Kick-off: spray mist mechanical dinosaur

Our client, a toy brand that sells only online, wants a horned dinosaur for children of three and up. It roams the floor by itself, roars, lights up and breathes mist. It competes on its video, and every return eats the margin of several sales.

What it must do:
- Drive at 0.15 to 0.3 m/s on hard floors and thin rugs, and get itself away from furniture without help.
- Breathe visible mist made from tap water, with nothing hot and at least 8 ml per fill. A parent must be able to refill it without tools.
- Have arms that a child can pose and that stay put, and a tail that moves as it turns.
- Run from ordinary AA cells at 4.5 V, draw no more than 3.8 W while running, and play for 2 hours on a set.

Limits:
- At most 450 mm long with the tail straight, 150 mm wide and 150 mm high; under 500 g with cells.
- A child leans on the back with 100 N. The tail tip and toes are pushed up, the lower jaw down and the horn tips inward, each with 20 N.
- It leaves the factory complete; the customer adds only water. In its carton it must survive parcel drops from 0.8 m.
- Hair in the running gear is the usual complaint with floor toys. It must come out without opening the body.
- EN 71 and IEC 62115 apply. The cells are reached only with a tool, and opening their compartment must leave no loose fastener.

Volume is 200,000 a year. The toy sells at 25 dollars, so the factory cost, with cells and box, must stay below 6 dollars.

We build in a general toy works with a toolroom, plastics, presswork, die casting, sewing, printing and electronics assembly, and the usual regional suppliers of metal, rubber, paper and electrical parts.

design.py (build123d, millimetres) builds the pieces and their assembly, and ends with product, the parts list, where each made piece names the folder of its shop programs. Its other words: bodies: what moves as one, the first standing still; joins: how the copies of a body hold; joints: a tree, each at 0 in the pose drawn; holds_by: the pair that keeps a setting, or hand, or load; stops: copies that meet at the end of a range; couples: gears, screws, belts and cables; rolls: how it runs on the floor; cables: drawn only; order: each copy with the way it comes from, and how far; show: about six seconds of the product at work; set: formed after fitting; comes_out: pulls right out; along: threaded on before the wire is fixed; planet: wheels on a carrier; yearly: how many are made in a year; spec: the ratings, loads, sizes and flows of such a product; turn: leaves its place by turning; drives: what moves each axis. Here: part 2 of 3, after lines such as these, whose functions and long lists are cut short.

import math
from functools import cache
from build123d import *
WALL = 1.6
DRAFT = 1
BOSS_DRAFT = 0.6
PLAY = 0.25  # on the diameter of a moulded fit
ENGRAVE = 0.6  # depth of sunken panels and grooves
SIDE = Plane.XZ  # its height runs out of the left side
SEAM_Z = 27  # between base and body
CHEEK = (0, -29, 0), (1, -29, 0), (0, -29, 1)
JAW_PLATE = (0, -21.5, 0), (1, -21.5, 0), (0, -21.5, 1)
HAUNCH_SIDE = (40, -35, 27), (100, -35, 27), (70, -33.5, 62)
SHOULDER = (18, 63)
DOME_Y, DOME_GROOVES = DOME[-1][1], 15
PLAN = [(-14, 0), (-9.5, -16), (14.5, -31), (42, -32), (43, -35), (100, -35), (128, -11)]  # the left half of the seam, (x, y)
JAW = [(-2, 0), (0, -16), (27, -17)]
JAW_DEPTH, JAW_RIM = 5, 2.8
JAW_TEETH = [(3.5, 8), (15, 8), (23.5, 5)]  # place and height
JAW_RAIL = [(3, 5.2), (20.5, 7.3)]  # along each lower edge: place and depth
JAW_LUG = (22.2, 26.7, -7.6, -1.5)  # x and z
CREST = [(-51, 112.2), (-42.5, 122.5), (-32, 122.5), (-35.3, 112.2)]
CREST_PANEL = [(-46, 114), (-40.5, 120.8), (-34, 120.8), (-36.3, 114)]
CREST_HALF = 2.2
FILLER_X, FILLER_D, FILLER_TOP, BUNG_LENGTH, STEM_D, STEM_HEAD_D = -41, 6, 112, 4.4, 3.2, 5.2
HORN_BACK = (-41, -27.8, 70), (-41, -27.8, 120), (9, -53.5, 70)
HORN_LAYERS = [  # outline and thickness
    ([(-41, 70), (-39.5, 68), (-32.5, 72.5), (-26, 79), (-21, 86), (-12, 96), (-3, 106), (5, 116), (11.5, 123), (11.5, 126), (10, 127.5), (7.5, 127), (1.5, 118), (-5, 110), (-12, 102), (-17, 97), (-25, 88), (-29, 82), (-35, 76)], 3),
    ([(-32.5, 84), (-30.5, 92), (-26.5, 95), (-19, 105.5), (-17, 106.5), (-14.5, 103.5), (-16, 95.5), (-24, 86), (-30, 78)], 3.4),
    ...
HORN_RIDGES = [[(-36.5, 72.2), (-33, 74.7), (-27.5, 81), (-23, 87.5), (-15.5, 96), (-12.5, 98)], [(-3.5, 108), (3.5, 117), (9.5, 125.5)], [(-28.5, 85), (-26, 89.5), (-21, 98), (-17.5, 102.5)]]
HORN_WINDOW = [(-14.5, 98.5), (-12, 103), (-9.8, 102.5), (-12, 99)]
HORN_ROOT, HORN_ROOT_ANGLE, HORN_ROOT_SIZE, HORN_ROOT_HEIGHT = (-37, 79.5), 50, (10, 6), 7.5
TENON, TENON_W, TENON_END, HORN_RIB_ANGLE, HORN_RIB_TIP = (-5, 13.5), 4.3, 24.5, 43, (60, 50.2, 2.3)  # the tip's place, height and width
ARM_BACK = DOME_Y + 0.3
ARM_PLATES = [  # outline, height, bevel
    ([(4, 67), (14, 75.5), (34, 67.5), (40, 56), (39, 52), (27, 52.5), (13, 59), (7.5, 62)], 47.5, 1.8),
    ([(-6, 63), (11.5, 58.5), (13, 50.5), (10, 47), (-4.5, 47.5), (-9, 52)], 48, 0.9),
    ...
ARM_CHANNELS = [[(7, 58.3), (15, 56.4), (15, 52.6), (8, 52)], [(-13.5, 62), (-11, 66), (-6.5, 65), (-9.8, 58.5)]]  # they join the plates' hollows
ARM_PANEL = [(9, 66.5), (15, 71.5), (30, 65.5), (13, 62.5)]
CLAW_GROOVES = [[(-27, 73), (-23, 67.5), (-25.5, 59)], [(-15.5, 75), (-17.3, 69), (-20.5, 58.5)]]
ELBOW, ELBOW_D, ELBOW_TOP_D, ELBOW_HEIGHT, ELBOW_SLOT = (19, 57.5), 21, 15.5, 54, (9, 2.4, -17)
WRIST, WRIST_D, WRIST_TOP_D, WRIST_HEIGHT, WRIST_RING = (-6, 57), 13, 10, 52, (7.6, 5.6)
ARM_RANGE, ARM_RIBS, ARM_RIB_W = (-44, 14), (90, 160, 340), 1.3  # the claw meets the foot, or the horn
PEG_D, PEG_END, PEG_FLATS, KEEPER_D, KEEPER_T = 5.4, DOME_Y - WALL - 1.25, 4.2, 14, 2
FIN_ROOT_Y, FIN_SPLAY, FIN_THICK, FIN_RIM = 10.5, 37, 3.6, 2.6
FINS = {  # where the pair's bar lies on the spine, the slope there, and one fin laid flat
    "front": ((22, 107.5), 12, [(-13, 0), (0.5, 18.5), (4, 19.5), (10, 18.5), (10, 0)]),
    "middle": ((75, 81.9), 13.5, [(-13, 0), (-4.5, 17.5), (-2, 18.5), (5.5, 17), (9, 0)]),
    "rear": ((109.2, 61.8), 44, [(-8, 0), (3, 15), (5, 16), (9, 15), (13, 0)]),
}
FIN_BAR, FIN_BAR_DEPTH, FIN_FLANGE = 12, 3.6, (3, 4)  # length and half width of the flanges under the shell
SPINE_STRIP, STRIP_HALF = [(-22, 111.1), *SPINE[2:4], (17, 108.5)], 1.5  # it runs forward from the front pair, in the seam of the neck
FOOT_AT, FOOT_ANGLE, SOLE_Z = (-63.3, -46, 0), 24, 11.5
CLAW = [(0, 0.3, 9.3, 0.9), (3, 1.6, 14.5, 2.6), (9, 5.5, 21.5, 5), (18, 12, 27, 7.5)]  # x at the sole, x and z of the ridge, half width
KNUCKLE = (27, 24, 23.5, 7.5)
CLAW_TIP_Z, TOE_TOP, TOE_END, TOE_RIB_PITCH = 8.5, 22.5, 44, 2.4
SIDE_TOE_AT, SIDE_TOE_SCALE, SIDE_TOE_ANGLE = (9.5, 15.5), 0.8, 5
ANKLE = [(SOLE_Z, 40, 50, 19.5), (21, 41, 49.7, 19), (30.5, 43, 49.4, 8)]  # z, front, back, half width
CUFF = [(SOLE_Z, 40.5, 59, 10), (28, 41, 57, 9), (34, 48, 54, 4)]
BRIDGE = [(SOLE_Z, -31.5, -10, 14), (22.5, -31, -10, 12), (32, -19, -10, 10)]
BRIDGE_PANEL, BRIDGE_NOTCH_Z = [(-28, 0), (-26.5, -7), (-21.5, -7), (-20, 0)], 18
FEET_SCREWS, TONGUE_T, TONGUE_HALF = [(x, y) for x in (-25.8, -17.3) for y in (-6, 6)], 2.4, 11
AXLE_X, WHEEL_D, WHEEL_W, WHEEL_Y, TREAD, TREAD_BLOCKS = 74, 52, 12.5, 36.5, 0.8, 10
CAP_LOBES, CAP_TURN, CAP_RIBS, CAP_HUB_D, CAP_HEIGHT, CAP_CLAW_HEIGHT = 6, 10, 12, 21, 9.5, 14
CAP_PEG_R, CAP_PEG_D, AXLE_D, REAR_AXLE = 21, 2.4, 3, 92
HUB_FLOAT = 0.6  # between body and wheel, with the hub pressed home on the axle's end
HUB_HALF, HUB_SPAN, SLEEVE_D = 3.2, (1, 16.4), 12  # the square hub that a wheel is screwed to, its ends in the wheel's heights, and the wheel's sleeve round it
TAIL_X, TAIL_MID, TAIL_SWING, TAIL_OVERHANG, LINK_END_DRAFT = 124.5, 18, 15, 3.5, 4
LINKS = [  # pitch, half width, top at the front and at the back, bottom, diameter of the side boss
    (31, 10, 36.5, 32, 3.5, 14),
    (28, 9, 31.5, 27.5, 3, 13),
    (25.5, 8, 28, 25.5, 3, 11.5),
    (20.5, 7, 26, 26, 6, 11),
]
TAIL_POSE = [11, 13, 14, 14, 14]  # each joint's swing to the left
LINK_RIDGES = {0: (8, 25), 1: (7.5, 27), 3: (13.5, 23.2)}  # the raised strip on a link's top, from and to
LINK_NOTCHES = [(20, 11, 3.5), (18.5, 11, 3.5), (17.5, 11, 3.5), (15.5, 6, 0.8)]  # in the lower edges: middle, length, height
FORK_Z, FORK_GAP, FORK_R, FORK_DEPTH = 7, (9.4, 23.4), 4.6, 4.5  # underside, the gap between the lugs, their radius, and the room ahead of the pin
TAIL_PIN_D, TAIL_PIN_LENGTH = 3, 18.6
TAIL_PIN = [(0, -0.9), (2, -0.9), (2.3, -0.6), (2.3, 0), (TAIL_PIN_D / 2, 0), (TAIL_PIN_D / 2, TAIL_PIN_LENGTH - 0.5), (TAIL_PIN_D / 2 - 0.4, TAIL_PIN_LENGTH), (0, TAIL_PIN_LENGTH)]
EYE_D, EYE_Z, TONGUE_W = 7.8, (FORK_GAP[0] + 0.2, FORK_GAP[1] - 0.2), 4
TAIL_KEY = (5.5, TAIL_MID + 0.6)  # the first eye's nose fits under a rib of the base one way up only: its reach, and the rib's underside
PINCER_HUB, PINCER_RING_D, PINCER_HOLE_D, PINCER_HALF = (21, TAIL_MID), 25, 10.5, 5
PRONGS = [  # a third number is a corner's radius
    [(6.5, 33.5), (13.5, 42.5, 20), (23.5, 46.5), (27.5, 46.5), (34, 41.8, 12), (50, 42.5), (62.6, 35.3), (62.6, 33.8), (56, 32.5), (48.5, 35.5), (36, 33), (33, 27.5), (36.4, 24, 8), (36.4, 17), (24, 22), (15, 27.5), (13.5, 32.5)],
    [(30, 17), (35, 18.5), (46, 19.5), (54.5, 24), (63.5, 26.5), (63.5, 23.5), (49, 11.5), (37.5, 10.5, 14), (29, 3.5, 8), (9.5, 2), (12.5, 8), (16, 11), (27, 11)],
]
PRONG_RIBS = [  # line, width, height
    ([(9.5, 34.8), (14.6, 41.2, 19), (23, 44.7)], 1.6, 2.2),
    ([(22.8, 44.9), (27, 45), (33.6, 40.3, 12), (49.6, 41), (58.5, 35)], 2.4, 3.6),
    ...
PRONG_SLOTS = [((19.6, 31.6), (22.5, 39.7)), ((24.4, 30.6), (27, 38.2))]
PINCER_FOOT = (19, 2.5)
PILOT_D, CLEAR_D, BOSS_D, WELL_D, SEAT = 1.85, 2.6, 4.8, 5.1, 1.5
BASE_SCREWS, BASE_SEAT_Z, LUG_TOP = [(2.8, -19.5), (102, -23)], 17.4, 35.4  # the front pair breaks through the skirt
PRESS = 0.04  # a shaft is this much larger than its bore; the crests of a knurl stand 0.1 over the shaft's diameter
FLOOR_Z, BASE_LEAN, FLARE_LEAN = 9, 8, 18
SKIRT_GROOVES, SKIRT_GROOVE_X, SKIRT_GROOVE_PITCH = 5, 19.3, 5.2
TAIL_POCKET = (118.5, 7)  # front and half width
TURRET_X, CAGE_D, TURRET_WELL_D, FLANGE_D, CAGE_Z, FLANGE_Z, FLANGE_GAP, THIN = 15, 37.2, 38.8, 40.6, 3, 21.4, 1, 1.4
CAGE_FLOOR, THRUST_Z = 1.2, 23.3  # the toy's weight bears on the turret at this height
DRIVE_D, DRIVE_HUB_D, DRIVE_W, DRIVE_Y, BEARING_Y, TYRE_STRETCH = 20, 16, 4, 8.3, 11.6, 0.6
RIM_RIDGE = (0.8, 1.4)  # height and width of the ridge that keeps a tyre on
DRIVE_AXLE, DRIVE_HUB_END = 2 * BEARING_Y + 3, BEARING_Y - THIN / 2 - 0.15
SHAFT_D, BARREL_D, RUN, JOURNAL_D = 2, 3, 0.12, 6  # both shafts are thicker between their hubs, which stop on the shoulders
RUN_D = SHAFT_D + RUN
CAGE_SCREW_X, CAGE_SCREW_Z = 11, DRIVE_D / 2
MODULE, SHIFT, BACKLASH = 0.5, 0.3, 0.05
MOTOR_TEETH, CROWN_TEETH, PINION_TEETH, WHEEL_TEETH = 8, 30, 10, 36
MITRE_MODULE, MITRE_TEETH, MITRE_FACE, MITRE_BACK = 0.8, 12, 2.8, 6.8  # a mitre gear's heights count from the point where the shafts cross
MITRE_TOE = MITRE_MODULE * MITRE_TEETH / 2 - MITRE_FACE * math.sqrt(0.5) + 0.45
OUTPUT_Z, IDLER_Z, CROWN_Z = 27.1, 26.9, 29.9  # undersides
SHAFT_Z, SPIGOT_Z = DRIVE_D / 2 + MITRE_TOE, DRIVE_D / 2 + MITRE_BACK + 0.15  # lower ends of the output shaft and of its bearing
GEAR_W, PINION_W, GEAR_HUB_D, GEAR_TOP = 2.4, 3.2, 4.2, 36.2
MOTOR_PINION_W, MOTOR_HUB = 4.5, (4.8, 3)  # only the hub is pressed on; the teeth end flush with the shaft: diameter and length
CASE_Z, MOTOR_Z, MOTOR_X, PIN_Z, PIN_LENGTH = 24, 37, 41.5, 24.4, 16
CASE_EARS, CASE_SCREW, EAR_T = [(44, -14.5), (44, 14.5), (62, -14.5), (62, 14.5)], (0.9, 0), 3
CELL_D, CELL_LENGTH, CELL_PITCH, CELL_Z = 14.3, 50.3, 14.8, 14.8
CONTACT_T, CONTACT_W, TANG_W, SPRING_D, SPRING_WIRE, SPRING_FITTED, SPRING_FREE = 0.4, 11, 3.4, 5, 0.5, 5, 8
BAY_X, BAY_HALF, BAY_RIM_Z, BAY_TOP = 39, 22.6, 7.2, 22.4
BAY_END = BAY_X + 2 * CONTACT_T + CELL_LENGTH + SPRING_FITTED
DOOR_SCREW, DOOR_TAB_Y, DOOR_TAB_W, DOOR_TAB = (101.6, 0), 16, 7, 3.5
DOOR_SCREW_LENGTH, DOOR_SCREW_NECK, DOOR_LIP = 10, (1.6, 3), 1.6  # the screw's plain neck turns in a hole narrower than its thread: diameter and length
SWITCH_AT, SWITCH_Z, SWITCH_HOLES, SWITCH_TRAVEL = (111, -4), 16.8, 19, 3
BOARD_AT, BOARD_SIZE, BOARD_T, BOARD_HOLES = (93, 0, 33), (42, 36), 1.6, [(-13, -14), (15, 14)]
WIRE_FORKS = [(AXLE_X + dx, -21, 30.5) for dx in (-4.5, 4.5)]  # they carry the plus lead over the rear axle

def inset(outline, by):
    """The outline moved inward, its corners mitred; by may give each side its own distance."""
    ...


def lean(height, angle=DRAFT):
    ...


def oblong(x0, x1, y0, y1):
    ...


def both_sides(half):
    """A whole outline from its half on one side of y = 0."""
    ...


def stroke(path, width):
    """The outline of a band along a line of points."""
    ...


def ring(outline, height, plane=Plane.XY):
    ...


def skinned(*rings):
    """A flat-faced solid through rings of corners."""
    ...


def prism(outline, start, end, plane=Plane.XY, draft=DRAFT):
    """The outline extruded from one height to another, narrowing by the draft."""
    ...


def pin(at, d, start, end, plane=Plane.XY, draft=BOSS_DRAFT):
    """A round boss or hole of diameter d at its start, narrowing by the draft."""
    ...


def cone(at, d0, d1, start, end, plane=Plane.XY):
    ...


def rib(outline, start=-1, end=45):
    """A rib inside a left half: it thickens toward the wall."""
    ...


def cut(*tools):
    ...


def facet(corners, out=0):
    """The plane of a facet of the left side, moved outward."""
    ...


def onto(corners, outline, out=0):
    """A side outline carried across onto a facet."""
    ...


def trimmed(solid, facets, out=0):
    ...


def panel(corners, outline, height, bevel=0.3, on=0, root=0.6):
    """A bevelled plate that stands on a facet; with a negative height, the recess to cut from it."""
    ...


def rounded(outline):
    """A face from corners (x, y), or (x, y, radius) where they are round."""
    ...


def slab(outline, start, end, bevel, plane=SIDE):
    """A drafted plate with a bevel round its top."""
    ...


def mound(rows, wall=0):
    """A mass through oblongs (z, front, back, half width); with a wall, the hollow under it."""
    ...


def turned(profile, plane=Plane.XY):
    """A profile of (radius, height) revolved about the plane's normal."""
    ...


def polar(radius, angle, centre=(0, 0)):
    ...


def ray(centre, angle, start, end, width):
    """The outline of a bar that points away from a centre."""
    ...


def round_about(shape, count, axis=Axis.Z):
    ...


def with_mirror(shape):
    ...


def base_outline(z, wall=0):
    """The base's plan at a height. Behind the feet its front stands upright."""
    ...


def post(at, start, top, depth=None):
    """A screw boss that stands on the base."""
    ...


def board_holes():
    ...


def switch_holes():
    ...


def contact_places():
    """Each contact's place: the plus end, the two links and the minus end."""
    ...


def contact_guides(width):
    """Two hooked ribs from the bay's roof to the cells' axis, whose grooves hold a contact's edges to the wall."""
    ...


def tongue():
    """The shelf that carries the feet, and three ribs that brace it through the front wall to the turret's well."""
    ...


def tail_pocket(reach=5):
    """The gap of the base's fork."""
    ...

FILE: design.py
def make_base():
    floor, roof, turret = FLOOR_Z + WALL, BAY_TOP + THIN, (TURRET_X, 0)
    bay, pocket = oblong(BAY_X, BAY_END, -BAY_HALF, BAY_HALF), oblong(TAIL_POCKET[0], PLAN[-1][0] + 5, -TAIL_POCKET[1], TAIL_POCKET[1])
    screws = [(x, side * y) for x, y in BASE_SCREWS for side in (-1, 1)]
    with BuildPart() as inside:
        add(skinned(ring(base_outline(floor, WALL), floor), ring(base_outline(SEAM_Z + 1, WALL), SEAM_Z + 1)))
        cut(pin(turret, TURRET_WELL_D + 2 * THIN, FLANGE_Z - FLANGE_GAP, FLOOR_Z, draft=-BOSS_DRAFT), prism(inset(bay, -THIN), roof, FLOOR_Z, draft=-BOSS_DRAFT))
        cut(prism(inset(pocket, -THIN), SEAM_Z + 2, FLOOR_Z, draft=-BOSS_DRAFT), *with_mirror(prism(ray(BASE_SCREWS[1], -49, 0, 8, 5.6), BASE_SEAT_Z + SEAT - 0.3, FLOOR_Z, draft=-BOSS_DRAFT)))
        cut(prism(oblong(TAIL_POCKET[0] - THIN, TAIL_POCKET[0], -25, 25), SEAM_Z + 2, FLOOR_Z, draft=-BOSS_DRAFT))  # this rib ties the tail's fork to the side walls
        cut(*(pin(at, WELL_D + 2.4, BASE_SEAT_Z + SEAT, FLOOR_Z, draft=-BOSS_DRAFT) for at in screws), *(pin(at, BOSS_D + 0.4, SEAM_Z + 2, FLOOR_Z, draft=-BOSS_DRAFT) for at in screws))
    with BuildPart() as base:
        add(skinned(ring(base_outline(FLOOR_Z), FLOOR_Z), ring(base_outline(SEAM_Z), SEAM_Z)))
        skirt = (*PLAN[2], SEAM_Z), (*PLAN[3], SEAM_Z), (*base_outline(FLOOR_Z)[2], FLOOR_Z)
        for x in (SKIRT_GROOVE_X + k * SKIRT_GROOVE_PITCH for k in range(SKIRT_GROOVES)):
            cut(*with_mirror(panel(skirt, oblong(x, x + 2, FLOOR_Z - 2, SEAM_Z - 2.5), -ENGRAVE, 0.2)))
        cut(inside.part)
        # the battery bay with its dividers, the straps for the door's tabs and the guides and slots for the contacts
        add(prism(inset(bay, -THIN - 0.2), floor - 0.5, BAY_RIM_Z))
        for y in (-DOOR_TAB_Y, DOOR_TAB_Y):
            strap = oblong(BAY_X - THIN - DOOR_TAB - 1, BAY_X - THIN - 1.2, y - DOOR_TAB_W / 2 - 1.7, y + DOOR_TAB_W / 2 + 1.7)
            add(prism(strap, floor - 0.5, BAY_RIM_Z - WALL - PLAY - THIN))
            cut(prism(oblong(strap[0][0] - 0.4, strap[1][0] + 0.4, y - DOOR_TAB_W / 2 - 0.2, y + DOOR_TAB_W / 2 + 0.2), BAY_RIM_Z - WALL - PLAY, floor + 0.1, draft=-DRAFT))
        cut(prism(bay, BAY_TOP, BAY_RIM_Z - 1, draft=-BOSS_DRAFT))
        add([prism(oblong(BAY_X + 8, BAY_END - 8, y - 0.7, y + 0.7), BAY_TOP + 0.5, CELL_Z + 3.2) for y in (-CELL_PITCH / 2, CELL_PITCH / 2)])
        for place, (width, _) in zip(contact_places(), (END_CONTACT, LINK_CONTACT, LINK_CONTACT, END_CONTACT)):
            add([place * guide for guide in contact_guides(width)])
        cut(*(place * Pos(tang, 0) * prism(inset(oblong(-TANG_W / 2, TANG_W / 2, BAY_TOP - CELL_Z - 1, roof - CELL_Z + 1), -PLAY / 2), 0, CONTACT_T + PLAY, draft=0) for place, tang in zip(contact_places(), (0, CELL_PITCH / 2, CELL_PITCH / 2, 0))))
        add(pin(DOOR_SCREW, BOSS_D + 1, floor - 0.5, BAY_RIM_Z, draft=0))
        add(pin(DOOR_SCREW, BOSS_D, floor - 0.5, BAY_RIM_Z + DOOR_SCREW_LENGTH + 0.4))
        cut(pin(DOOR_SCREW, PILOT_D, BAY_RIM_Z, BAY_RIM_Z + DOOR_SCREW_LENGTH - 0.8, draft=0.5), cone(DOOR_SCREW, CLEAR_D + 0.2, PILOT_D, BAY_RIM_Z, BAY_RIM_Z + 0.8))
        # the turret's well and the posts for gearbox, board and switch
        cut(pin(turret, TURRET_WELL_D, FLANGE_Z, FLOOR_Z - 1, draft=-BOSS_DRAFT), pin(turret, FLANGE_D + 0.8, FLANGE_Z - FLANGE_GAP, SEAM_Z + 1, draft=-BOSS_DRAFT))
        add([post(at, roof - 0.5, MOTOR_Z - THIN) for at in CASE_EARS] + [post(at, floor - 0.5, SWITCH_Z) for at in switch_holes()])
        front, rear = board_holes()
        add([post(front, roof - 0.5, BOARD_AT[2]), post(rear, floor - 0.5, BOARD_AT[2], 7.2)])
        for x, y, z in WIRE_FORKS:
            add(prism(oblong(x - 0.6, x + 0.6, y - 2, y + 2), z + 2, roof - 0.5, draft=-BOSS_DRAFT).cut(prism(oblong(x - 1, x + 1, y - 0.5, y + 0.5), z - 0.6, z + 3, draft=-2)))
        cut(pin(rear, 2.8, FLOOR_Z, BOARD_AT[2] - 8.5), prism(oblong(SWITCH_AT[0] - 2, SWITCH_AT[0] + 2, SWITCH_AT[1] - 3.5, SWITCH_AT[1] + 3.5), FLOOR_Z - 1, floor + 1))
        # the tongue for the feet, the screws into the body, the axle's bearings and the tail's fork
        add(tongue())
        add([cone(at, 4.2, 3.5, SEAM_Z, SEAM_Z + 0.7) for at in screws[2:]])
        cut(*(pin(at, CLEAR_D, FLOOR_Z - 1, FLOOR_Z + TONGUE_T + 1, draft=0) for at in FEET_SCREWS))
        cut(*(pin(at, WELL_D - 0.2, BASE_SEAT_Z, FLOOR_Z - 1, draft=-BOSS_DRAFT) for at in screws), *(pin(at, CLEAR_D - 0.1, SEAM_Z + 1, BASE_SEAT_Z - 1, draft=-BOSS_DRAFT) for at in screws))
        with BuildSketch(SIDE):
            with Locations((AXLE_X, WHEEL_D / 2 + 3)):
                SlotCenterToCenter(6, AXLE_D + PLAY, rotation=90)
        extrude(amount=WHEEL_Y, both=True, mode=Mode.SUBTRACT)
        wall = TAIL_POCKET[1] + THIN + 0.1
        add([prism(oblong(TAIL_POCKET[0] - 6, TAIL_X + 1.1, -wall, wall), floor - 0.2, FORK_Z), pin((TAIL_X, 0), 2 * FORK_R, FORK_GAP[0], FORK_Z), pin((TAIL_X, 0), 2 * FORK_R, SEAM_Z, FORK_GAP[1])])
        cut(tail_pocket(), *fork_holes(TAIL_X, SEAM_Z + 1))
        add(prism(oblong(-1, 1, TAIL_KEY[1], FORK_GAP[1] + 0.5), TAIL_POCKET[0] - 0.5, TAIL_X - EYE_D / 2 - 0.3, Plane.YZ))
    return base.part


def make_battery_door():
    with BuildPart() as door:
        with BuildSketch():
            with Locations(((BAY_X + BAY_END) / 2, 0)):
                RectangleRounded(BAY_END - BAY_X + 2 * THIN, 2 * (BAY_HALF + THIN), 2)
            with Locations((DOOR_SCREW[0] - 4, DOOR_SCREW[1])):
                SlotCenterToCenter(8, 9)
            with Locations(*((BAY_X - THIN, y) for y in (-DOOR_TAB_Y, DOOR_TAB_Y))):
                RectangleRounded(2 * DOOR_TAB, DOOR_TAB_W, 1)
            with Locations(DOOR_SCREW):
                Circle(PILOT_D / 2, mode=Mode.SUBTRACT)
        extrude(amount=-WALL)
        add([prism(oblong(BAY_X + 10, BAY_END - 10, y - 0.6, y + 0.6), -0.5, 2.5) for y in (-CELL_PITCH / 2, CELL_PITCH / 2)])
        add(with_mirror(slab(oblong(BAY_X, BAY_END, BAY_HALF - 1.4, BAY_HALF), -0.5, DOOR_LIP, 0.4, Plane.XY)))  # these lips locate it in the bay, and so its screw
        cut(*(prism(oblong(x, x + 1.5, -8, 8), -WALL - 0.1, ENGRAVE - WALL, draft=10) for x in (BAY_END - 14, BAY_END - 11, BAY_END - 8)))
    return door.part


def make_jaw():
    outline = both_sides(JAW)
    rim_y = lambda x: JAW[1][1] + (JAW[2][1] - JAW[1][1]) * x / JAW[2][0] + JAW_RIM / 2 + 0.1
    with BuildPart() as jaw:
        add([prism(outline, JAW_LUG[3], 0, draft=2), slab(outline, JAW_LUG[3], -JAW_DEPTH, 1.5, Plane.XY)])
        chin = both_sides([(JAW[0][0] - 1, 0), (-1, JAW[1][1] - 0.8), (4, JAW[1][1] - 1)])
        add(slab(chin, -0.6, -JAW_DEPTH - 0.8, 1.5, Plane.XY))
        add(with_mirror(skinned(*([(x, rim_y(x) + side * (1.1 + z / 30) - 0.4, z) for side, z in ((-1, JAW_LUG[3]), (-1, -depth), (1, -depth), (1, JAW_LUG[3]))] for x, depth in JAW_RAIL))))
        trough = both_sides([(JAW[0][0] + WALL, 0), (WALL, JAW[1][1] + JAW_RIM), (JAW[2][0] - WALL, JAW[2][1] + JAW_RIM)])
        cut(prism(trough, 0.1, WALL - JAW_DEPTH, draft=12))
        for x, height in JAW_TEETH:
            y = rim_y(x)
            add(with_mirror(skinned(ring(oblong(x - 3.3, x + 3.3, y - 1.2, y + 1.2), -0.1), ring(oblong(x - 1.6, x + 1.2, y - 0.9, y + 0.9), height - 1), ring(oblong(x - 0.9, x + 0.4, y - 0.5, y + 0.5), height))))
        add(with_mirror(prism(oblong(*JAW_LUG[:2], JAW_PLATE[0][1] + WALL + 0.2, JAW[2][1] + 2.4), JAW_LUG[3], JAW_LUG[2], draft=BOSS_DRAFT)))
    return jaw.part


def make_crest():
    r, head, under = STEM_D / 2, STEM_HEAD_D / 2, FILLER_TOP - BUNG_LENGTH
    with BuildPart() as crest:
        half = slab(CREST, 0, CREST_HALF, 0.8).cut(prism(CREST_PANEL, CREST_HALF + 0.1, 0.8, SIDE, 20))
        add(with_mirror(half))
        stem = [(0, CREST[0][1] + 0.5), (r, CREST[0][1] + 0.5), (r, under), (head, under), (head, under - 0.8), (r - 0.4, under - 2.4), (0, under - 2.4)]
        add(turned(stem, Plane((FILLER_X, 0, 0))))  # its head draws the bung out of the filler
    return crest.part


def horn_root(wall=0, slim=1, rise=0):
    """The egg-shaped boss at a horn's root; with a wall, the hollow under it."""
    centre, toward = onto(HORN_BACK, [HORN_ROOT, polar(1, HORN_ROOT_ANGLE, HORN_ROOT)])
    seat = Plane(centre, x_dir=toward - centre, z_dir=facet(HORN_BACK).z_dir)
    high, long, wide = HORN_ROOT_HEIGHT + rise - wall * 1.2, HORN_ROOT_SIZE[0] + rise / 2 - wall, HORN_ROOT_SIZE[1] * slim - wall
    rows = ((-wall / 2, 1), (0.45 * high, 0.9), (0.8 * high, 0.68), (high, 0.4))
    return Solid.make_loft([Wire(Edge.make_ellipse(long * size, wide * size, seat)).moved(Pos(0, -height, 0)) for height, size in rows])


def horn_rib():
    """The rib along a horn's back, whose front end is the tenon that keys it in its cheek."""
    (start, shoulder), (tip, tip_height, tip_width) = TENON, HORN_RIB_TIP
    dx, dz = polar(1, HORN_RIB_ANGLE)
    along = Plane((HORN_ROOT[0], 0, HORN_ROOT[1]), x_dir=(dx, 0, dz), z_dir=SIDE.z_dir)
    blade = prism(both_sides([(start, TENON_W / 2), (shoulder + 0.5, TENON_W / 2), (tip, tip_width / 2)]), TENON_END, 60, along, -BOSS_DRAFT)
    relief = [(shoulder - 0.1, TENON_END - 1), (shoulder, 0.3 - CHEEK[0][1]), (tip + 1, tip_height + 0.5), (tip + 1, TENON_END - 1)]
    return blade.cut(prism(relief, -3, 3, Plane(along.origin, x_dir=along.x_dir, z_dir=-along.y_dir), 0))


@cache
def make_left_horn():
    with BuildPart() as horn:
        for outline, thick in HORN_LAYERS:
            add(skinned(onto(HORN_BACK, outline), onto(HORN_BACK, inset(outline, 0.1), thick - 0.8), onto(HORN_BACK, inset(outline, 0.7), thick)))
        add([panel(HORN_BACK, stroke(line, 1.8), 1.1, 0.45, on=HORN_LAYERS[0][1], root=0.3) for line in HORN_RIDGES])
        cut(panel(HORN_BACK, HORN_WINDOW, -1.2, 0.3, on=HORN_LAYERS[3][1], root=0.7))
        add(horn_root())
        add(horn_root(slim=0.45, rise=1).moved(Pos(0, -0.3, 0)))
        cut(horn_root(WALL).cut(horn_rib()))
        split(bisect_by=facet(CHEEK, 0.02))
        add(trimmed(horn_rib(), [HORN_BACK], 1.5))
    return horn.part


def make_right_horn():
    return make_left_horn().mirror(Plane.XZ)


@cache
def make_left_arm():
    with BuildPart() as hollow:
        add([slab(inset(outline, 1.3), ARM_BACK - 0.5, height - WALL, min(bevel, 1) / 2) for outline, height, bevel in ARM_PLATES])
        add([cone(ELBOW, ELBOW_D - 2.8, ELBOW_TOP_D - 2.8, ARM_BACK - 0.5, ELBOW_HEIGHT - WALL, SIDE), cone(WRIST, WRIST_D - 2.8, WRIST_TOP_D - 2, ARM_BACK - 0.5, WRIST_HEIGHT - WALL, SIDE)])
        add([prism(outline, ARM_BACK - 0.5, ARM_PLATES[1][1] - WALL, SIDE) for outline in ARM_CHANNELS])
        cut(pin(SHOULDER, PEG_D + 0.02, ARM_BACK - 1, ELBOW_HEIGHT, SIDE, -BOSS_DRAFT), *(rib(ray(SHOULDER, angle, 2, 15, ARM_RIB_W), ARM_BACK - 1, ELBOW_HEIGHT) for angle in ARM_RIBS))
    with BuildPart() as arm:
        add([slab(outline, ARM_BACK, height, bevel) for outline, height, bevel in ARM_PLATES])
        cut(prism(ARM_PANEL, ARM_PLATES[0][1] + 0.1, ARM_PLATES[0][1] - 0.4, SIDE, 30))
        under = [slab(outline, ARM_BACK, height - 0.3, bevel) for outline, height, bevel in ARM_PLATES[-2:]]
        cut(*(prism(stroke(line, 1.1), ELBOW_HEIGHT - 5, ARM_BACK + 2, SIDE).cut(*under) for line in CLAW_GROOVES))
        add([cone(ELBOW, ELBOW_D, ELBOW_TOP_D, ARM_BACK, ELBOW_HEIGHT - 0.8, SIDE), cone(ELBOW, ELBOW_TOP_D, ELBOW_TOP_D - 2, ELBOW_HEIGHT - 0.8, ELBOW_HEIGHT, SIDE)])
        add([pin(WRIST, WRIST_D, ARM_BACK, WRIST_HEIGHT - 2, SIDE), cone(WRIST, WRIST_D - 1, WRIST_TOP_D, WRIST_HEIGHT - 2, WRIST_HEIGHT, SIDE)])
        with BuildSketch(SIDE.offset(ELBOW_HEIGHT)):
            with Locations(ELBOW):
                SlotOverall(*ELBOW_SLOT)
        extrude(amount=-ENGRAVE, mode=Mode.SUBTRACT)
        with BuildSketch(SIDE.offset(WRIST_HEIGHT)):
            with Locations(WRIST):
                Circle(WRIST_RING[0] / 2)
                Circle(WRIST_RING[1] / 2, mode=Mode.SUBTRACT)
        extrude(amount=-ENGRAVE, mode=Mode.SUBTRACT)
        cut(hollow.part)
        add(pin(SHOULDER, PEG_D, ARM_BACK + 0.5, PEG_END, SIDE, 0))
        cut(*(prism(ray(SHOULDER, angle, PEG_FLATS / 2, PEG_D, PEG_D), PEG_END - 1, DOME_Y - WALL - 0.1, SIDE, 0) for angle in (0, 180)))
        add([prism(ray(SHOULDER, angle, 2, 7, ARM_RIB_W), ARM_BACK + 0.5, DOME_Y, SIDE, 0) for angle in ARM_RIBS])
        cut(pin(SHOULDER, PILOT_D, PEG_END, PEG_END + 14, SIDE))
    return arm.part


def make_right_arm():
    return make_left_arm().mirror(Plane.XZ)


def fin_seat(which):
    (x, z), slope, _ = FINS[which]
    return Pos(x, 0, z) * Rot(0, slope, 0)


def fin_pair(which):
    outline = FINS[which][2]
    leaning = Plane((0, -FIN_ROOT_Y, 0.1), x_dir=(1, 0, 0), z_dir=(0, -math.cos(math.radians(FIN_SPLAY)), -math.sin(math.radians(FIN_SPLAY))))
    with BuildPart() as fins:
        fin = skinned(*(ring(inset(outline, bevel), height, leaning) for bevel, height in ((1, -FIN_THICK / 2), (0, 0), (1, FIN_THICK / 2))))
        window = inset(outline, FIN_RIM)
        rise = [(Vector(b) - Vector(a)).normalized().X for a, b in zip(window, [*window[1:], window[0]])]  # how far each side faces the tip
        sunk = lambda side: inset(window, [0.25 + 1.4 * max(0, -side * up) for up in rise])
        fin = fin.cut(*(skinned(ring(window, side * (FIN_THICK / 2 + 0.01), leaning), ring(sunk(side), side * 0.8, leaning)) for side in (-1, 1)))
        add(with_mirror(fin.split(Plane.XY.offset(0.1))))
        bar = [(FIN_ROOT_Y - 1, -FIN_BAR_DEPTH), (FIN_ROOT_Y + 0.9, 1.2), (FIN_ROOT_Y - 0.4, 2), (FIN_ROOT_Y - 1.2, 2), (FIN_ROOT_Y - 3.6, 0)]
        add(prism([*bar, *((-y, z) for y, z in reversed(bar))], -FIN_BAR / 2, FIN_BAR / 2, Plane.YZ, 0))
        add(prism(oblong(-FIN_BAR / 2 - FIN_FLANGE[0], FIN_BAR / 2 + FIN_FLANGE[0], -FIN_FLANGE[1], FIN_FLANGE[1]), -FIN_BAR_DEPTH, -2.2, draft=0))
    return fins.part


def spine_strip(play=0):
    """The strip and its flange under the shell."""
    half = [(STRIP_HALF + 1.5, -FIN_BAR_DEPTH - play), (STRIP_HALF + 1.45, play - 2.2), (STRIP_HALF + 0.05, play - 2.2), (STRIP_HALF - 0.05, 0.4 + 5 * play)]
    section = [(side * (y + play), z) for side in (-1, 1) for y, z in half[::-side]]
    return skinned(*([(x - play * (k == 0), y, top + z) for y, z in section] for k, (x, top) in enumerate(SPINE_STRIP)))


def make_front_fins():
    with BuildPart() as fins:
        add([fin_pair("front"), fin_seat("front").inverse() * spine_strip()])
    return fins.part


def make_middle_fins():
    return fin_pair("middle")


def make_rear_fins():
    return fin_pair("rear")


def arch(x_sole, x_ridge, z_ridge, half, z_sole=6):
    """A claw's section: a pointed arch that leans forward."""
    foot, ridge = Vector(x_sole + (x_sole - x_ridge) * 0.3, half, z_sole), Vector(x_ridge, 0, z_ridge)
    belly = (foot + ridge) / 2 + Vector(0, 0.24 * half, 0)
    left = Edge.make_three_point_arc(foot, belly, ridge)
    return Wire([left, left.mirror(Plane.XZ), Edge.make_line(foot, (foot.X, -half, z_sole))])


def toe(size, end):
    """A claw, its knuckle and the ribbed toe behind it; and the hollow under them."""
    high = lambda z: CLAW_TIP_Z + (z - CLAW_TIP_Z) * size
    rows = [(a * size, b * size, high(z), half * size) for a, b, z, half in (*CLAW, KNUCKLE)]
    start, top, half = rows[-1][1], high(TOE_TOP), rows[-1][3]
    with BuildPart() as outside:
        add(Solid.make_loft([arch(*row) for row in rows[:-1]]))
        a, b, z, w = rows[-2]
        add(Solid.make_loft([arch(a - 1, b - 1, z - 1.2, w - 0.6), arch(*rows[-1])], ruled=True))
        add(mound([(6, start - 2, end, half + 0.2), (top - 5, start - 1.5, end - 0.3, half - 0.2), (top, start - 1, end - 0.5, half * 0.5)]))
        for k in range(int((end - start - 4) / TOE_RIB_PITCH)):
            x = start + 2 + k * TOE_RIB_PITCH
            add(mound([(top - 6.5, x - 0.75, x + 0.75, half - 0.3), (top - 4, x - 0.7, x + 0.7, half - 0.35), (top + 0.7, x - 0.5, x + 0.5, half * 0.55)]))
    with BuildPart() as hollow:
        add(Solid.make_loft([arch(a + 1.6, a + 1.8 if k == 0 else b + 2.2, z - 2.6, w - 1.4, 5) for k, (a, b, z, w) in enumerate(rows[1:])], ruled=True))
        add(mound([(6, start - 3, end + 4, half + 0.2), (top - 5, start - 2.5, end + 3.5, half - 0.2), (top, start - 2, end + 3, half * 0.5 + 0.8)], WALL))
    sole = prism([(-3, CLAW_TIP_Z - 0.5), (20 * size, SOLE_Z), (70, SOLE_Z), (70, 0), (-3, 0)], -12, 12, SIDE, 0)
    return outside.part.cut(sole), hollow.part


def make_feet():
    foot = Pos(FOOT_AT) * Rot(0, 0, FOOT_ANGLE)
    toes = [(foot, toe(1, TOE_END))]
    toes += [(foot * Pos(SIDE_TOE_AT[0], side * SIDE_TOE_AT[1]) * Rot(0, 0, -side * SIDE_TOE_ANGLE), toe(SIDE_TOE_SCALE, TOE_END - SIDE_TOE_AT[0])) for side in (-1, 1)]
    with BuildPart() as left:
        add([foot * mound(ANKLE), foot * mound(CUFF), *(place * outside for place, (outside, _) in toes)])
        (z0, _, _, w0), (z1, x2, x3, w1) = ANKLE[1:]
        add(foot * mound([(z0 - 1, x2 - 0.8, x3 - 0.3, w0 - 0.2), (z0 + 2.5, x2 - 0.6, x3 - 0.5, w0 - 0.8), (z1 - 2, x2 + 0.2, x3 - 1.2, w1 + 4.5)]))
    with BuildPart() as hollow:
        add([foot * mound(ANKLE, WALL + 0.4), foot * mound(CUFF, WALL + 0.2), *(place * under for place, (_, under) in toes)])
    with BuildPart() as feet:
        add([*with_mirror(left.part), mound(BRIDGE)])
        (z0, x0, _, _), (z1, x1, _, _) = BRIDGE[1:]
        on_slope = lambda outline, down: [(x, y, z0 + (z1 - z0) * (x - x0) / (x1 - x0) - down) for x, y in outline]
        cut(skinned(on_slope(both_sides(BRIDGE_PANEL), -0.5), on_slope(inset(both_sides(BRIDGE_PANEL), 0.5), 0.9)))
        cut(*with_mirror(hollow.part), prism(oblong(x0 - 2, x0 + 0.5, -0.8, 0.8), z0 + 2, BRIDGE_NOTCH_Z, draft=2))
        cut(mound([(z, x0, x1 + 5, half) for z, x0, x1, half in BRIDGE], WALL + 0.3), prism(inset(both_sides(PLAN), -1.1), 0, 40, draft=-BOSS_DRAFT))
        for at in FEET_SCREWS:
            boss = pin(at, BOSS_D + 0.3, z1, FLOOR_Z + TONGUE_T).fuse(prism(oblong(at[0] - 8, at[0], at[1] - 0.8, at[1] + 0.8), z1, SOLE_Z + 0.5, draft=BOSS_DRAFT))
            add(boss & mound(BRIDGE, 1.2))
            cut(pin(at, PILOT_D, FLOOR_Z + TONGUE_T, z0 + 1))
    return feet.part


def make_side_wheel():
    radius, middle = WHEEL_D / 2 - TREAD, WHEEL_W / 2
    web, hub = WHEEL_W - WALL, HUB_FLOAT - HAUNCH_SIDE[0][1] - WHEEL_Y
    with BuildPart() as wheel:
        add(turned([(radius - 0.15, 0), (radius, middle), (radius - 0.15, WHEEL_W), (0, WHEEL_W), (0, web), (radius - WALL - 0.2, web), (radius - WALL + 0.1, 0)]))
        pitch = 360 / TREAD_BLOCKS
        for edge, turn in ((0.6, 0), (WHEEL_W - 0.6, pitch / 2)):  # staggered tread blocks, one row on each side of the parting
            band = turned([(radius - 1, middle), (WHEEL_D / 2, middle), (WHEEL_D / 2 - 0.1, edge), (radius - 1, edge)])
            knee = (middle + edge) / 2
            tread = band & prism([(-6.5, middle), (6.5, middle), (6.3, knee), (4.5, edge), (-4.5, edge), (-6.3, knee)], radius - 2, radius + 2, Plane.YZ, 0)
            add(round_about(tread.rotate(Axis.Z, turn), TREAD_BLOCKS))
        add([pin((0, 0), SLEEVE_D, web, hub), pin((0, 0), SLEEVE_D, web, HUB_SPAN[1] + WALL)])  # the sleeve for the hub and the windows for the lamp
        cut(prism(inset(oblong(-HUB_HALF, HUB_HALF, -HUB_HALF, HUB_HALF), -PLAY / 2), hub, HUB_SPAN[1], draft=BOSS_DRAFT))
        cut(pin((0, 0), CLEAR_D, HUB_SPAN[1] - 1, HUB_SPAN[1] + WALL + 1, draft=0))
        with BuildSketch(Plane.XY.offset(web)):
            with PolarLocations(13, CAP_LOBES):
                Circle(5)
            with PolarLocations(CAP_PEG_R, CAP_LOBES // 2, 30):
                Circle((CAP_PEG_D + PLAY) / 2)
        extrude(amount=WALL, mode=Mode.SUBTRACT)
    return wheel.part


def make_wheel_hub():
    """It stays on the axle's end when its wheel is unscrewed, so that hair can be taken off the axle."""
    (low, high), home = HUB_SPAN, REAR_AXLE / 2 - WHEEL_Y
    with BuildPart() as hub:
        add(prism(oblong(-HUB_HALF, HUB_HALF, -HUB_HALF, HUB_HALF), low, high, draft=BOSS_DRAFT))
        cut(bore(AXLE_D - PRESS, low, home), pin((0, 0), PILOT_D, high, home - 0.1, draft=0.5))
    return hub.part


def make_wheel_cap():
    hub, rim = CAP_HUB_D / 2, WHEEL_D / 2 - 3.5
    with BuildPart() as cap:
        add(turned([(0, 0), (rim, 0), (rim - 0.1, WALL), (rim - 3, WALL + 0.4), (hub + 2, CAP_HEIGHT - 3), (hub + 0.2, CAP_HEIGHT - 2.6), (hub, CAP_HEIGHT), (hub - 1.2, CAP_HEIGHT), (hub - 1.4, CAP_HEIGHT - 1), (0, CAP_HEIGHT - 0.2)]))
        add(round_about(slab([(rim - 4, -8), (WHEEL_D / 2 - 1.5, -5), (WHEEL_D / 2 - 1.5, 5), (rim - 4, 8)], 0, 3.2, 0.7, Plane.XY), CAP_LOBES))
        claw = [(1, 13, 24, 3.2), (9, 14.5, 22.5, 2.6), (CAP_CLAW_HEIGHT, 16, 19, 1.3)]
        add(round_about(mound(claw), CAP_LOBES))
        add(round_about(prism(ray((0, 0), 0, 4, hub - 1, 1.1), CAP_HEIGHT - 1.2, CAP_HEIGHT + 0.1, draft=5), CAP_RIBS))
        add(turned([(0, CAP_HEIGHT - 1), (4.8, CAP_HEIGHT - 1), (4.6, CAP_HEIGHT + 0.8), (3.4, CAP_HEIGHT + 0.8), (3.2, CAP_HEIGHT + 0.2), (0, CAP_HEIGHT + 0.2)]))
        cut(turned([(0, 0), (rim - 3, 0), (rim - 3.3, 0.5), (hub + 1.4, CAP_HEIGHT - 4.5), (hub - 1.3, CAP_HEIGHT - 4), (hub - 1.5, CAP_HEIGHT - 2.5), (0, CAP_HEIGHT - 1.6)]))
        cut(*round_about(mound([(0.5, 13, 24, 2.6), (9.6, 14.6, 22.4, 2.2)], 1.4), CAP_LOBES))
        cut(pin((0, 0), WELL_D, CAP_HEIGHT + 1, CAP_HEIGHT - 3))  # the wheel's screw is reached through it
        with BuildSketch():
            with PolarLocations(CAP_PEG_R, CAP_LOBES // 2, 30):
                Circle(CAP_PEG_D / 2)
        extrude(amount=-2.8)
    return cap.part


def link_front(half_ahead):
    """How far behind its pivot a link begins, so that the rear corners of the one ahead stop it."""
    return TAIL_OVERHANG * math.cos(math.radians(TAIL_SWING)) + half_ahead * math.sin(math.radians(TAIL_SWING)) + 0.03


def fork_holes(x, top):
    """A fork's holes: the pin's fine knurl is pressed into the lower lug, lightly, as polycarbonate crazes; and its tip slides into the upper one."""
    return [bore(TAIL_PIN_D - PRESS / 2, FORK_Z, FORK_GAP[0] + 0.5).moved(Pos(x, 0, 0)), pin((x, 0), TAIL_PIN_D + 0.1, FORK_GAP[1] - 0.1, top, draft=0)]


def fork_room(k, reach=FORK_R + 1):
    """The room in the back of a link, from its bulkhead and the lower lug up to a level ceiling."""
    pitch, half, _, top_back, _, _ = LINKS[k]
    ceiling, w = max(top_back - WALL - 1, FORK_GAP[1]), half - 1.8
    corner = 2.8 if ceiling > FORK_GAP[1] else 1.6
    window = [(-w, FORK_GAP[0]), (w, FORK_GAP[0]), (w, ceiling - corner), (w - corner, ceiling), (corner - w, ceiling), (-w, ceiling - corner)]
    return prism(window, pitch - FORK_DEPTH, pitch + reach, Plane.YZ, -BOSS_DRAFT)

def eye(reach):
    """A link's tongue and the eye that turns on the pin ahead."""
    r, hole, (low, high) = EYE_D / 2, TAIL_PIN_D / 2 + 0.08, EYE_Z
    tube = turned([(hole + 0.4, low), (r - 0.4, low), (r - 0.1, low + 0.3), (r, TAIL_MID), (r - 0.1, high - 0.3), (r - 0.4, high), (hole + 0.05, high), (hole, TAIL_MID), (hole + 0.08, low + 0.3)])
    return [tube, blade(r - 1.4, reach, TONGUE_W)]


def blade(start, end, width):
    """An upright plate as tall as an eye, drafted both ways from the links' parting."""
    plan = oblong(start, end, -width / 2 - 0.1, width / 2 + 0.1)
    return skinned(ring(inset(plan, 0.1), EYE_Z[0]), ring(plan, TAIL_MID), ring(inset(plan, 0.1), EYE_Z[1]))


def tail_link(k):
    pitch, half, top_front, top_back, bottom, boss_d = LINKS[k]
    front = link_front(LINKS[k - 1][1]) if k else link_front(-PLAN[-1][1]) - lean(SEAM_Z - TAIL_MID, LINK_END_DRAFT)
    back = pitch + TAIL_OVERHANG
    middle = (front + back) / 2
    slope = Plane((front, 0, top_front), x_dir=(back - front, 0, top_back - top_front), z_dir=(top_front - top_back, 0, back - front))
    sides = lambda out: skinned(*(ring(oblong(front + lean(z - TAIL_MID, LINK_END_DRAFT), back - lean(z - TAIL_MID, LINK_END_DRAFT), -w, w), z) for z in (bottom, TAIL_MID, top_front + 1) for w in [half + out - lean(z - TAIL_MID, 1.5)]))
    section = lambda w, z: [(-w, -40), (w, -40), (w, z - 3.5), (w - 3.5, z), (3.5 - w, z), (-w, z - 3.5)]
    along = Plane(slope.origin, x_dir=(0, 1, 0), z_dir=(back - front, 0, top_back - top_front))
    (x, length, height), ridge, lug = LINK_NOTCHES[k], min(half - 4, 3.5), min(FORK_R - 0.6, half - 3.6)
    upper_lug = prism(both_sides([(pitch - FORK_DEPTH - 0.5, -lug), (pitch + 2, -lug), (pitch + FORK_R - 0.5, -1.8)]), FORK_GAP[1], top_front, draft=BOSS_DRAFT)
    with BuildPart() as link:
        add(sides(0) & prism(section(half + 0.2, 0), -10, 45, along, 0))
        add(with_mirror(sides(0.8) & pin((middle, TAIL_MID), boss_d + 0.6, half - 1, half + 1, SIDE, 15)))
        if k in LINK_RIDGES:
            add(slab(oblong(LINK_RIDGES[k][0] - front, LINK_RIDGES[k][1] - front, -ridge, ridge), -0.5, 0.8, 0.4, slope))
        roof = prism(section(half - 0.9, -WALL), -10, 45, along, 0)
        cut(*with_mirror(prism(oblong(front + 2.4, pitch - FORK_DEPTH - WALL, 1.1, half - 1.6), bottom - 1, top_front, draft=BOSS_DRAFT) & roof))  # a spine stays between
        cut(prism(oblong(front + 2.4, back + 5, 1.6 - half, half - 1.6), bottom - 1, FORK_Z, draft=BOSS_DRAFT))
        cut(prism([(x - length / 2, bottom - 1), (x + length / 2, bottom - 1), (x + length / 2 - 1.5, bottom + height), (x - length / 2 + 1.5, bottom + height)], -half - 1, half + 1, SIDE, 0))
        add(pin((pitch, 0), 2 * FORK_R, FORK_GAP[0], FORK_Z))
        cut(fork_room(k))
        add(upper_lug & prism(section(half + 0.1, 0), -10, 45, along, 0))
        cut(*fork_holes(pitch, top_front + 2))
        add(eye(front + 1.2))
        if not k:
            add(prism(oblong(-TAIL_KEY[0], 0.8 - EYE_D / 2, -1, 1), TAIL_MID, EYE_Z[0]))
    return link.part


def make_tail_link_1():
    return tail_link(0)


def make_tail_link_2():
    return tail_link(1)


def make_tail_link_3():
    return tail_link(2)


def make_tail_link_4():
    return tail_link(3)


def make_pincer():
    hub = Plane(SIDE.from_local_coords(PINCER_HUB), x_dir=(1, 0, 0), z_dir=SIDE.z_dir)
    outer, hole, front = PINCER_RING_D / 2, PINCER_HOLE_D / 2, link_front(LINKS[-1][1])
    with BuildPart() as half:
        for outline in PRONGS:
            extrude(SIDE * rounded(outline), 1.4, taper=10)
        for line, width, height in PRONG_RIBS:
            edge = stroke([corner[:2] for corner in line], width)
            extrude(SIDE * rounded([(*at, *corner[2:]) for at, corner in zip(edge, [*line, *reversed(line)])]), height, taper=5)
        cut(pin(PINCER_HUB, PINCER_RING_D - 2, 0, PINCER_HALF, SIDE, 0), *(prism(stroke(line, 3), 1.5, 0.6, SIDE, 15) for line in PRONG_SLOTS))
        add(turned([(hole, 0), (outer + 0.2, 0), (outer, PINCER_HALF), (outer - 1.6, PINCER_HALF), (outer - 2, 1), (hole + 2, 1), (hole + 1.7, 3), (hole + 0.2, 3)], hub))
        add([prism(ray(PINCER_HUB, angle, hole + 1, outer - 1, 1.6), 0, 2.5, SIDE, 3) for angle in (0, 90, 180, 270)])
        add([prism(ray(PINCER_HUB, 0, outer - 1, outer + 6, 4), 0, 2, SIDE, 20), pin(PINCER_FOOT, 4, 0, 1.8, SIDE, 15)])
        neck = [(front, 8), (front + 6, 8), (front + 3.6, TAIL_MID), (front + 6, 27.5), (front, 27.5)]
        add(prism([(x - lean(LINKS[-1][1]) * (x == front), z) for x, z in neck], 0, LINKS[-1][1] - 0.5, SIDE))
        cut(*(prism(oblong(front + 1.4, front + 4, z, z + 2.5), LINKS[-1][1], 1, SIDE) for z in (9.4, 23.6)), prism(oblong(front + 1.2, front + 3, 13.3, 22.2), LINKS[-1][1], 1.2, SIDE))
    with BuildPart() as pincer:
        add(with_mirror(half.part))
        add([pin((0, 0), EYE_D, *EYE_Z, draft=0), *with_mirror(prism(oblong(EYE_D / 2 - 0.8, front + 1, *EYE_Z), 0, TONGUE_W / 2, SIDE, 0))])
        cut(pin((0, 0), TAIL_PIN_D + 0.4, *EYE_Z, draft=0.5), cone((0, 0), TAIL_PIN_D + 1, TAIL_PIN_D + 0.3, EYE_Z[0], EYE_Z[0] + 0.4))
    return pincer.part


def make_tail_pin():
    return revolved(TAIL_PIN)


def tail_places():
    """Where the four links and the pincer lie."""
    places = [Pos(TAIL_X, 0, 0) * Rot(0, 0, -TAIL_POSE[0])]
    for link, swing in zip(LINKS, TAIL_POSE[1:]):
        places.append(places[-1] * Pos(link[0], 0, 0) * Rot(0, 0, -swing))
    return places


def tooth_angle(teeth, module, shift, radius):
    """Half the angle that a 20 degree involute tooth takes up at a radius."""
    involute = lambda angle: math.tan(angle) - angle
    pressure = math.radians(20)
    base = module * teeth / 2 * math.cos(pressure)
    return (math.pi / 2 + 2 * shift * math.tan(pressure) - BACKLASH / module) / teeth + involute(pressure) - involute(math.acos(min(base / radius, 1)))


def spur(teeth, module, shift, start, end):
    """Spur teeth, the first along +x."""
    pitch = module * teeth / 2
    root, tip = pitch + module * (shift - 1.25), pitch + module * (shift + (0.9 if shift > 0 else 1))
    low = max(root + 0.02, pitch * math.cos(math.radians(20)))
    edges = []
    for k in range(teeth):
        at = lambda radius, side, k=k: polar(radius, 360 * k / teeth + side * math.degrees(tooth_angle(teeth, module, shift, max(radius, low))))
        edges += [Edge.make_line(at(root, -1), at(low, -1)), Edge.make_three_point_arc(at(low, -1), at((low + tip) / 2, -1), at(tip, -1)), Edge.make_line(at(tip, -1), at(tip, 1))]
        edges += [Edge.make_three_point_arc(at(tip, 1), at((low + tip) / 2, 1), at(low, 1)), Edge.make_line(at(low, 1), at(root, 1)), Edge.make_line(at(root, 1), at(root, -1, k + 1))]
    return Solid.extrude(Face(Wire(edges)).moved(Pos(0, 0, start)), (0, 0, end - start))


def crown_root(mate, module):
    """How far the roots of a crown wheel lie from its pinion's axis."""
    return module * (mate / 2 + SHIFT + 1.15)


def crown(teeth, mate, module, axis_z, outer):
    """Crown teeth, the first along +x, for a pinion whose axis lies at axis_z; their flanks flatten toward the rim."""
    sections = []
    for radius in (module * teeth / 2, outer):
        rolling = radius * mate / teeth
        slope = math.tan(math.acos(module * mate / 2 * math.cos(math.radians(20)) / rolling))
        half = rolling * (math.pi / mate - tooth_angle(mate, module, SHIFT, rolling)) - BACKLASH
        tip, root = max(module * (mate / 2 + SHIFT - 0.8), rolling - (half - 0.1) / slope), crown_root(mate, module) + 0.05
        width = lambda depth: min(half + (depth - rolling) * slope, 0.45 * math.pi * 2 * radius / teeth)
        sections.append(Wire.make_polygon([(radius, side * width(depth), axis_z - depth) for side, depth in ((-1, root), (-1, tip), (1, tip), (1, root))]))
    return round_about(Solid.make_loft(sections, ruled=True), teeth)


def bore(d, start, end):
    """A gear's bore with its lead-in at the start."""
    way = math.copysign(0.3, end - start)
    return turned([(0, start), (d / 2 + 0.2, start), (d / 2, start + way), (d / 2, end), (0, end)])


def make_motor_pinion():
    """The thin ring under its teeth is a sliding fit, so that it bears no hoop stress."""
    hub_d, hub = MOTOR_HUB
    with BuildPart() as gear:
        add([pin((0, 0), hub_d, 0, hub, draft=0), spur(MOTOR_TEETH, MODULE, SHIFT, hub, hub + MOTOR_PINION_W)])
        cut(pin((0, 0), SHAFT_D - PRESS, 0, hub, draft=0), pin((0, 0), SHAFT_D + 0.02, hub - 0.3, hub + MOTOR_PINION_W, draft=0))
    return gear.part


def make_crown_gear():
    axis = MOTOR_Z - CROWN_Z
    face, outer = axis - crown_root(MOTOR_TEETH, MODULE), MODULE * CROWN_TEETH / 2 + 1.1
    with BuildPart() as gear:
        add(spur(PINION_TEETH, MODULE, SHIFT, 0, PINION_W))
        add([pin((0, 0), 2 * outer + 0.3, PINION_W - 0.1, face, draft=0), pin((0, 0), GEAR_HUB_D, face, GEAR_TOP - CROWN_Z, draft=0)])
        add(crown(CROWN_TEETH, MOTOR_TEETH, MODULE, axis, outer))
        cut(bore(RUN_D, 0, GEAR_TOP - CROWN_Z))
    return gear.part


def make_idler_gear():
    with BuildPart() as gear:
        add([spur(PINION_TEETH, MODULE, SHIFT, 0, PINION_W + 0.1), spur(WHEEL_TEETH, MODULE, -SHIFT, PINION_W, PINION_W + GEAR_W)])
        cut(turned([(3.4, PINION_W + GEAR_W), (3.5, PINION_W + 1.4), (7, PINION_W + 1.4), (7.1, PINION_W + GEAR_W)]))
        add(pin((0, 0), GEAR_HUB_D, PINION_W + GEAR_W, GEAR_TOP - IDLER_Z))
        cut(bore(RUN_D, 0, GEAR_TOP - IDLER_Z))
    return gear.part


def make_output_gear():
    with BuildPart() as gear:
        add(spur(WHEEL_TEETH, MODULE, -SHIFT, 0, GEAR_W))
        cut(turned([(2.4, GEAR_W), (2.5, 1.4), (7, 1.4), (7.1, GEAR_W)]))
        add(pin((0, 0), GEAR_HUB_D - 0.2, GEAR_W, GEAR_TOP - OUTPUT_Z))
        cut(bore(SHAFT_D - PRESS, 0, GEAR_TOP - OUTPUT_Z))
    return gear.part


def mitre_tooth():
    """A straight bevel tooth along +x: the involute of its back cone, which shrinks toward the apex."""
    pitch = MITRE_MODULE * MITRE_TEETH / 2
    back_cone, teeth = pitch * math.sqrt(2), MITRE_TEETH * math.sqrt(2)
    half = lambda radius: radius * math.sin(tooth_angle(teeth, MITRE_MODULE, 0, radius)) - BACKLASH / 2
    root, low, tip = back_cone - 1.8 * MITRE_MODULE, back_cone - 0.4 * MITRE_MODULE, back_cone + 0.9 * MITRE_MODULE
    sections = []
    for size in (1 - MITRE_FACE / back_cone, 1.3):
        at = lambda radius, side: Vector(radius * math.sqrt(0.5), side * half(max(radius, low)), 2 * pitch - radius * math.sqrt(0.5)) * size
        flanks = [edge for side in (-1, 1) for edge in (Edge.make_line(at(root, side), at(low, side)), Edge.make_three_point_arc(at(low, side), at((low + tip) / 2, side), at(tip, side)))]
        sections.append(Wire([*flanks, *(Edge.make_line(at(radius, -1), at(radius, 1)) for radius in (root, tip))]))
    return Solid.make_loft(sections, ruled=True)


def make_mitre_gear():
    pitch, step = MITRE_MODULE * MITRE_TEETH / 2, MITRE_MODULE * math.sqrt(0.5)
    outer, heel = pitch + 0.9 * step, (pitch - 1.4 * step, pitch + 1.4 * step)
    with BuildPart() as gear:
        add(round_about(mitre_tooth(), MITRE_TEETH))
        add(pin((0, 0), 2 * outer, 0, MITRE_BACK - 0.5, draft=0), mode=Mode.INTERSECT)
        add(turned([(0, MITRE_TOE), (heel[0] * MITRE_TOE / heel[1], MITRE_TOE), heel, (outer + 0.1, heel[1]), (outer + 0.1, MITRE_BACK), (0, MITRE_BACK)]))
        cut(bore(SHAFT_D - PRESS, MITRE_TOE, MITRE_BACK))
    return gear.part


def rod(d, length):
    """A length of wire with both ends chamfered."""
    with BuildPart() as shaft:
        Cylinder(d / 2, length, align=(Align.CENTER, Align.CENTER, Align.MIN))
        chamfer(shaft.edges().filter_by(GeomType.CIRCLE), 0.3)
    return shaft.part


def stepped(length, start, end):
    """The profile of a shaft that is thicker from start to end."""
    r, barrel = SHAFT_D / 2, BARREL_D / 2
    return [(0, 0), (r - 0.3, 0), (r, 0.3), (r, start), (barrel, start), (barrel, end), (r, end), (r, length - 0.3), (r - 0.3, length), (0, length)]


OUTPUT_SHAFT = PIN_Z + PIN_LENGTH - SHAFT_Z, MITRE_BACK - MITRE_TOE, OUTPUT_Z - SHAFT_Z  # length, and the shoulders
AXLE_SHAFT = DRIVE_AXLE, DRIVE_AXLE / 2 - MITRE_BACK, DRIVE_AXLE / 2 + MITRE_TOE


def make_output_shaft():
    return revolved(stepped(*OUTPUT_SHAFT))


def make_drive_axle():
    return revolved(stepped(*AXLE_SHAFT))


def make_rear_axle():
    return rod(AXLE_D, REAR_AXLE)


def make_drive_wheel():
    r, side, (high, wide) = DRIVE_HUB_D / 2, DRIVE_W / 2, RIM_RIDGE
    inner, outer, web = MITRE_BACK - DRIVE_Y, DRIVE_HUB_END - DRIVE_Y, side - THIN
    rim = [(r - 0.05, -side), (r, -wide / 2), (r + high, 0.2 - wide / 2), (r + high, wide / 2 - 0.2), (r, wide / 2), (r - 0.05, side)]
    with BuildPart() as wheel:
        add(turned([(0, inner), (2.2, inner), (2.3, web), (r - 1.4, web), (r - 1.3, -side), *rim, (2.3, side), (2.2, outer), (0, outer)]))
        cut(bore(SHAFT_D - PRESS, inner, outer))
    return wheel.part


def make_tyre():
    r, side, (high, wide) = (DRIVE_HUB_D - TYRE_STRETCH) / 2, DRIVE_W / 2, RIM_RIDGE
    groove = [(r, -wide / 2), (r + high, 0.2 - wide / 2), (r + high, wide / 2 - 0.2), (r, wide / 2)]
    with BuildPart() as tyre:  # it is stretched over its wheel's ridge, and crowned
        with BuildSketch(Plane.XZ):
            with BuildLine():
                Polyline((DRIVE_D / 2 - 0.6, -side), (r, -side), *groove, (r, side), (DRIVE_D / 2 - 0.6, side))
                ThreePointArc((DRIVE_D / 2 - 0.6, side), (DRIVE_D / 2, 0), (DRIVE_D / 2 - 0.6, -side))
            make_face()
        revolve(axis=Axis.Z)
    return tyre.part


def axle_bearings(start):
    """Half of each of the drive axle's two bearings, from a floor or roof to the axle."""
    ribs = [prism(oblong(-3.5, 3.5, y - THIN / 2, y + THIN / 2), DRIVE_D / 2, start, draft=-BOSS_DRAFT) for y in (-BEARING_Y, BEARING_Y)]
    return [one.cut(pin((0, DRIVE_D / 2), RUN_D, -DRIVE_AXLE / 2, DRIVE_AXLE / 2, SIDE, 0)) for one in ribs]


def cage_screws():
    return [(-CAGE_SCREW_X, 0), (CAGE_SCREW_X, 0)]


def make_turret_cage():
    """Its screws are reached from below, so wheels and axle come out with the toy shut."""
    r, rim = CAGE_D / 2, FLANGE_Z - PLAY
    with BuildPart() as cage:
        add(turned([(0, CAGE_Z), (r - 0.7, CAGE_Z), (r - 0.2, CAGE_Z + 0.5), (r, rim), (r - THIN, rim), (r - THIN - 0.2, CAGE_Z + CAGE_FLOOR), (0, CAGE_Z + CAGE_FLOOR)]))
        cut(*with_mirror(prism(oblong(-8.8, 8.8, DRIVE_Y - DRIVE_W / 2 - 0.5, DRIVE_Y + DRIVE_W / 2 + 0.4), CAGE_Z - 1, CAGE_Z + 2, draft=-DRAFT)))
        add([*axle_bearings(CAGE_Z + 1), *(pin(at, WELL_D + 2.4, CAGE_Z + 1, CAGE_SCREW_Z) for at in cage_screws())])
        cut(*(pin(at, WELL_D, CAGE_Z, CAGE_SCREW_Z - SEAT) for at in cage_screws()), *(pin(at, CLEAR_D, CAGE_Z, CAGE_SCREW_Z, draft=0) for at in cage_screws()))
    return cage.part


def make_turret_cover():
    top, r, hub = FLANGE_Z + THIN, CAGE_D / 2 - THIN - PLAY / 2, JOURNAL_D / 2 + 1.5
    with BuildPart() as cover:
        add(turned([(0, SPIGOT_Z), (hub - 0.1, SPIGOT_Z), (hub, FLANGE_Z), (r - 1.3, FLANGE_Z), (r - 1.2, FLANGE_Z - 1.5), (r - 0.3, FLANGE_Z - 1.5), (r, FLANGE_Z - 1), (r, FLANGE_Z), (FLANGE_D / 2, FLANGE_Z), (FLANGE_D / 2, top), (hub, top), (hub, THRUST_Z), (0, THRUST_Z)]))
        add([*axle_bearings(FLANGE_Z + 0.5), *(pin(at, BOSS_D, CAGE_SCREW_Z, FLANGE_Z + 0.5, draft=-BOSS_DRAFT) for at in cage_screws())])
        cut(pin((0, 0), JOURNAL_D + 0.2, THRUST_Z, SPIGOT_Z), cone((0, 0), JOURNAL_D + 0.6, JOURNAL_D, THRUST_Z, THRUST_Z - 0.4))
        cut(*(pin(at, PILOT_D, CAGE_SCREW_Z, FLANGE_Z - 0.5, draft=0.5) for at in cage_screws()))
    return cover.part
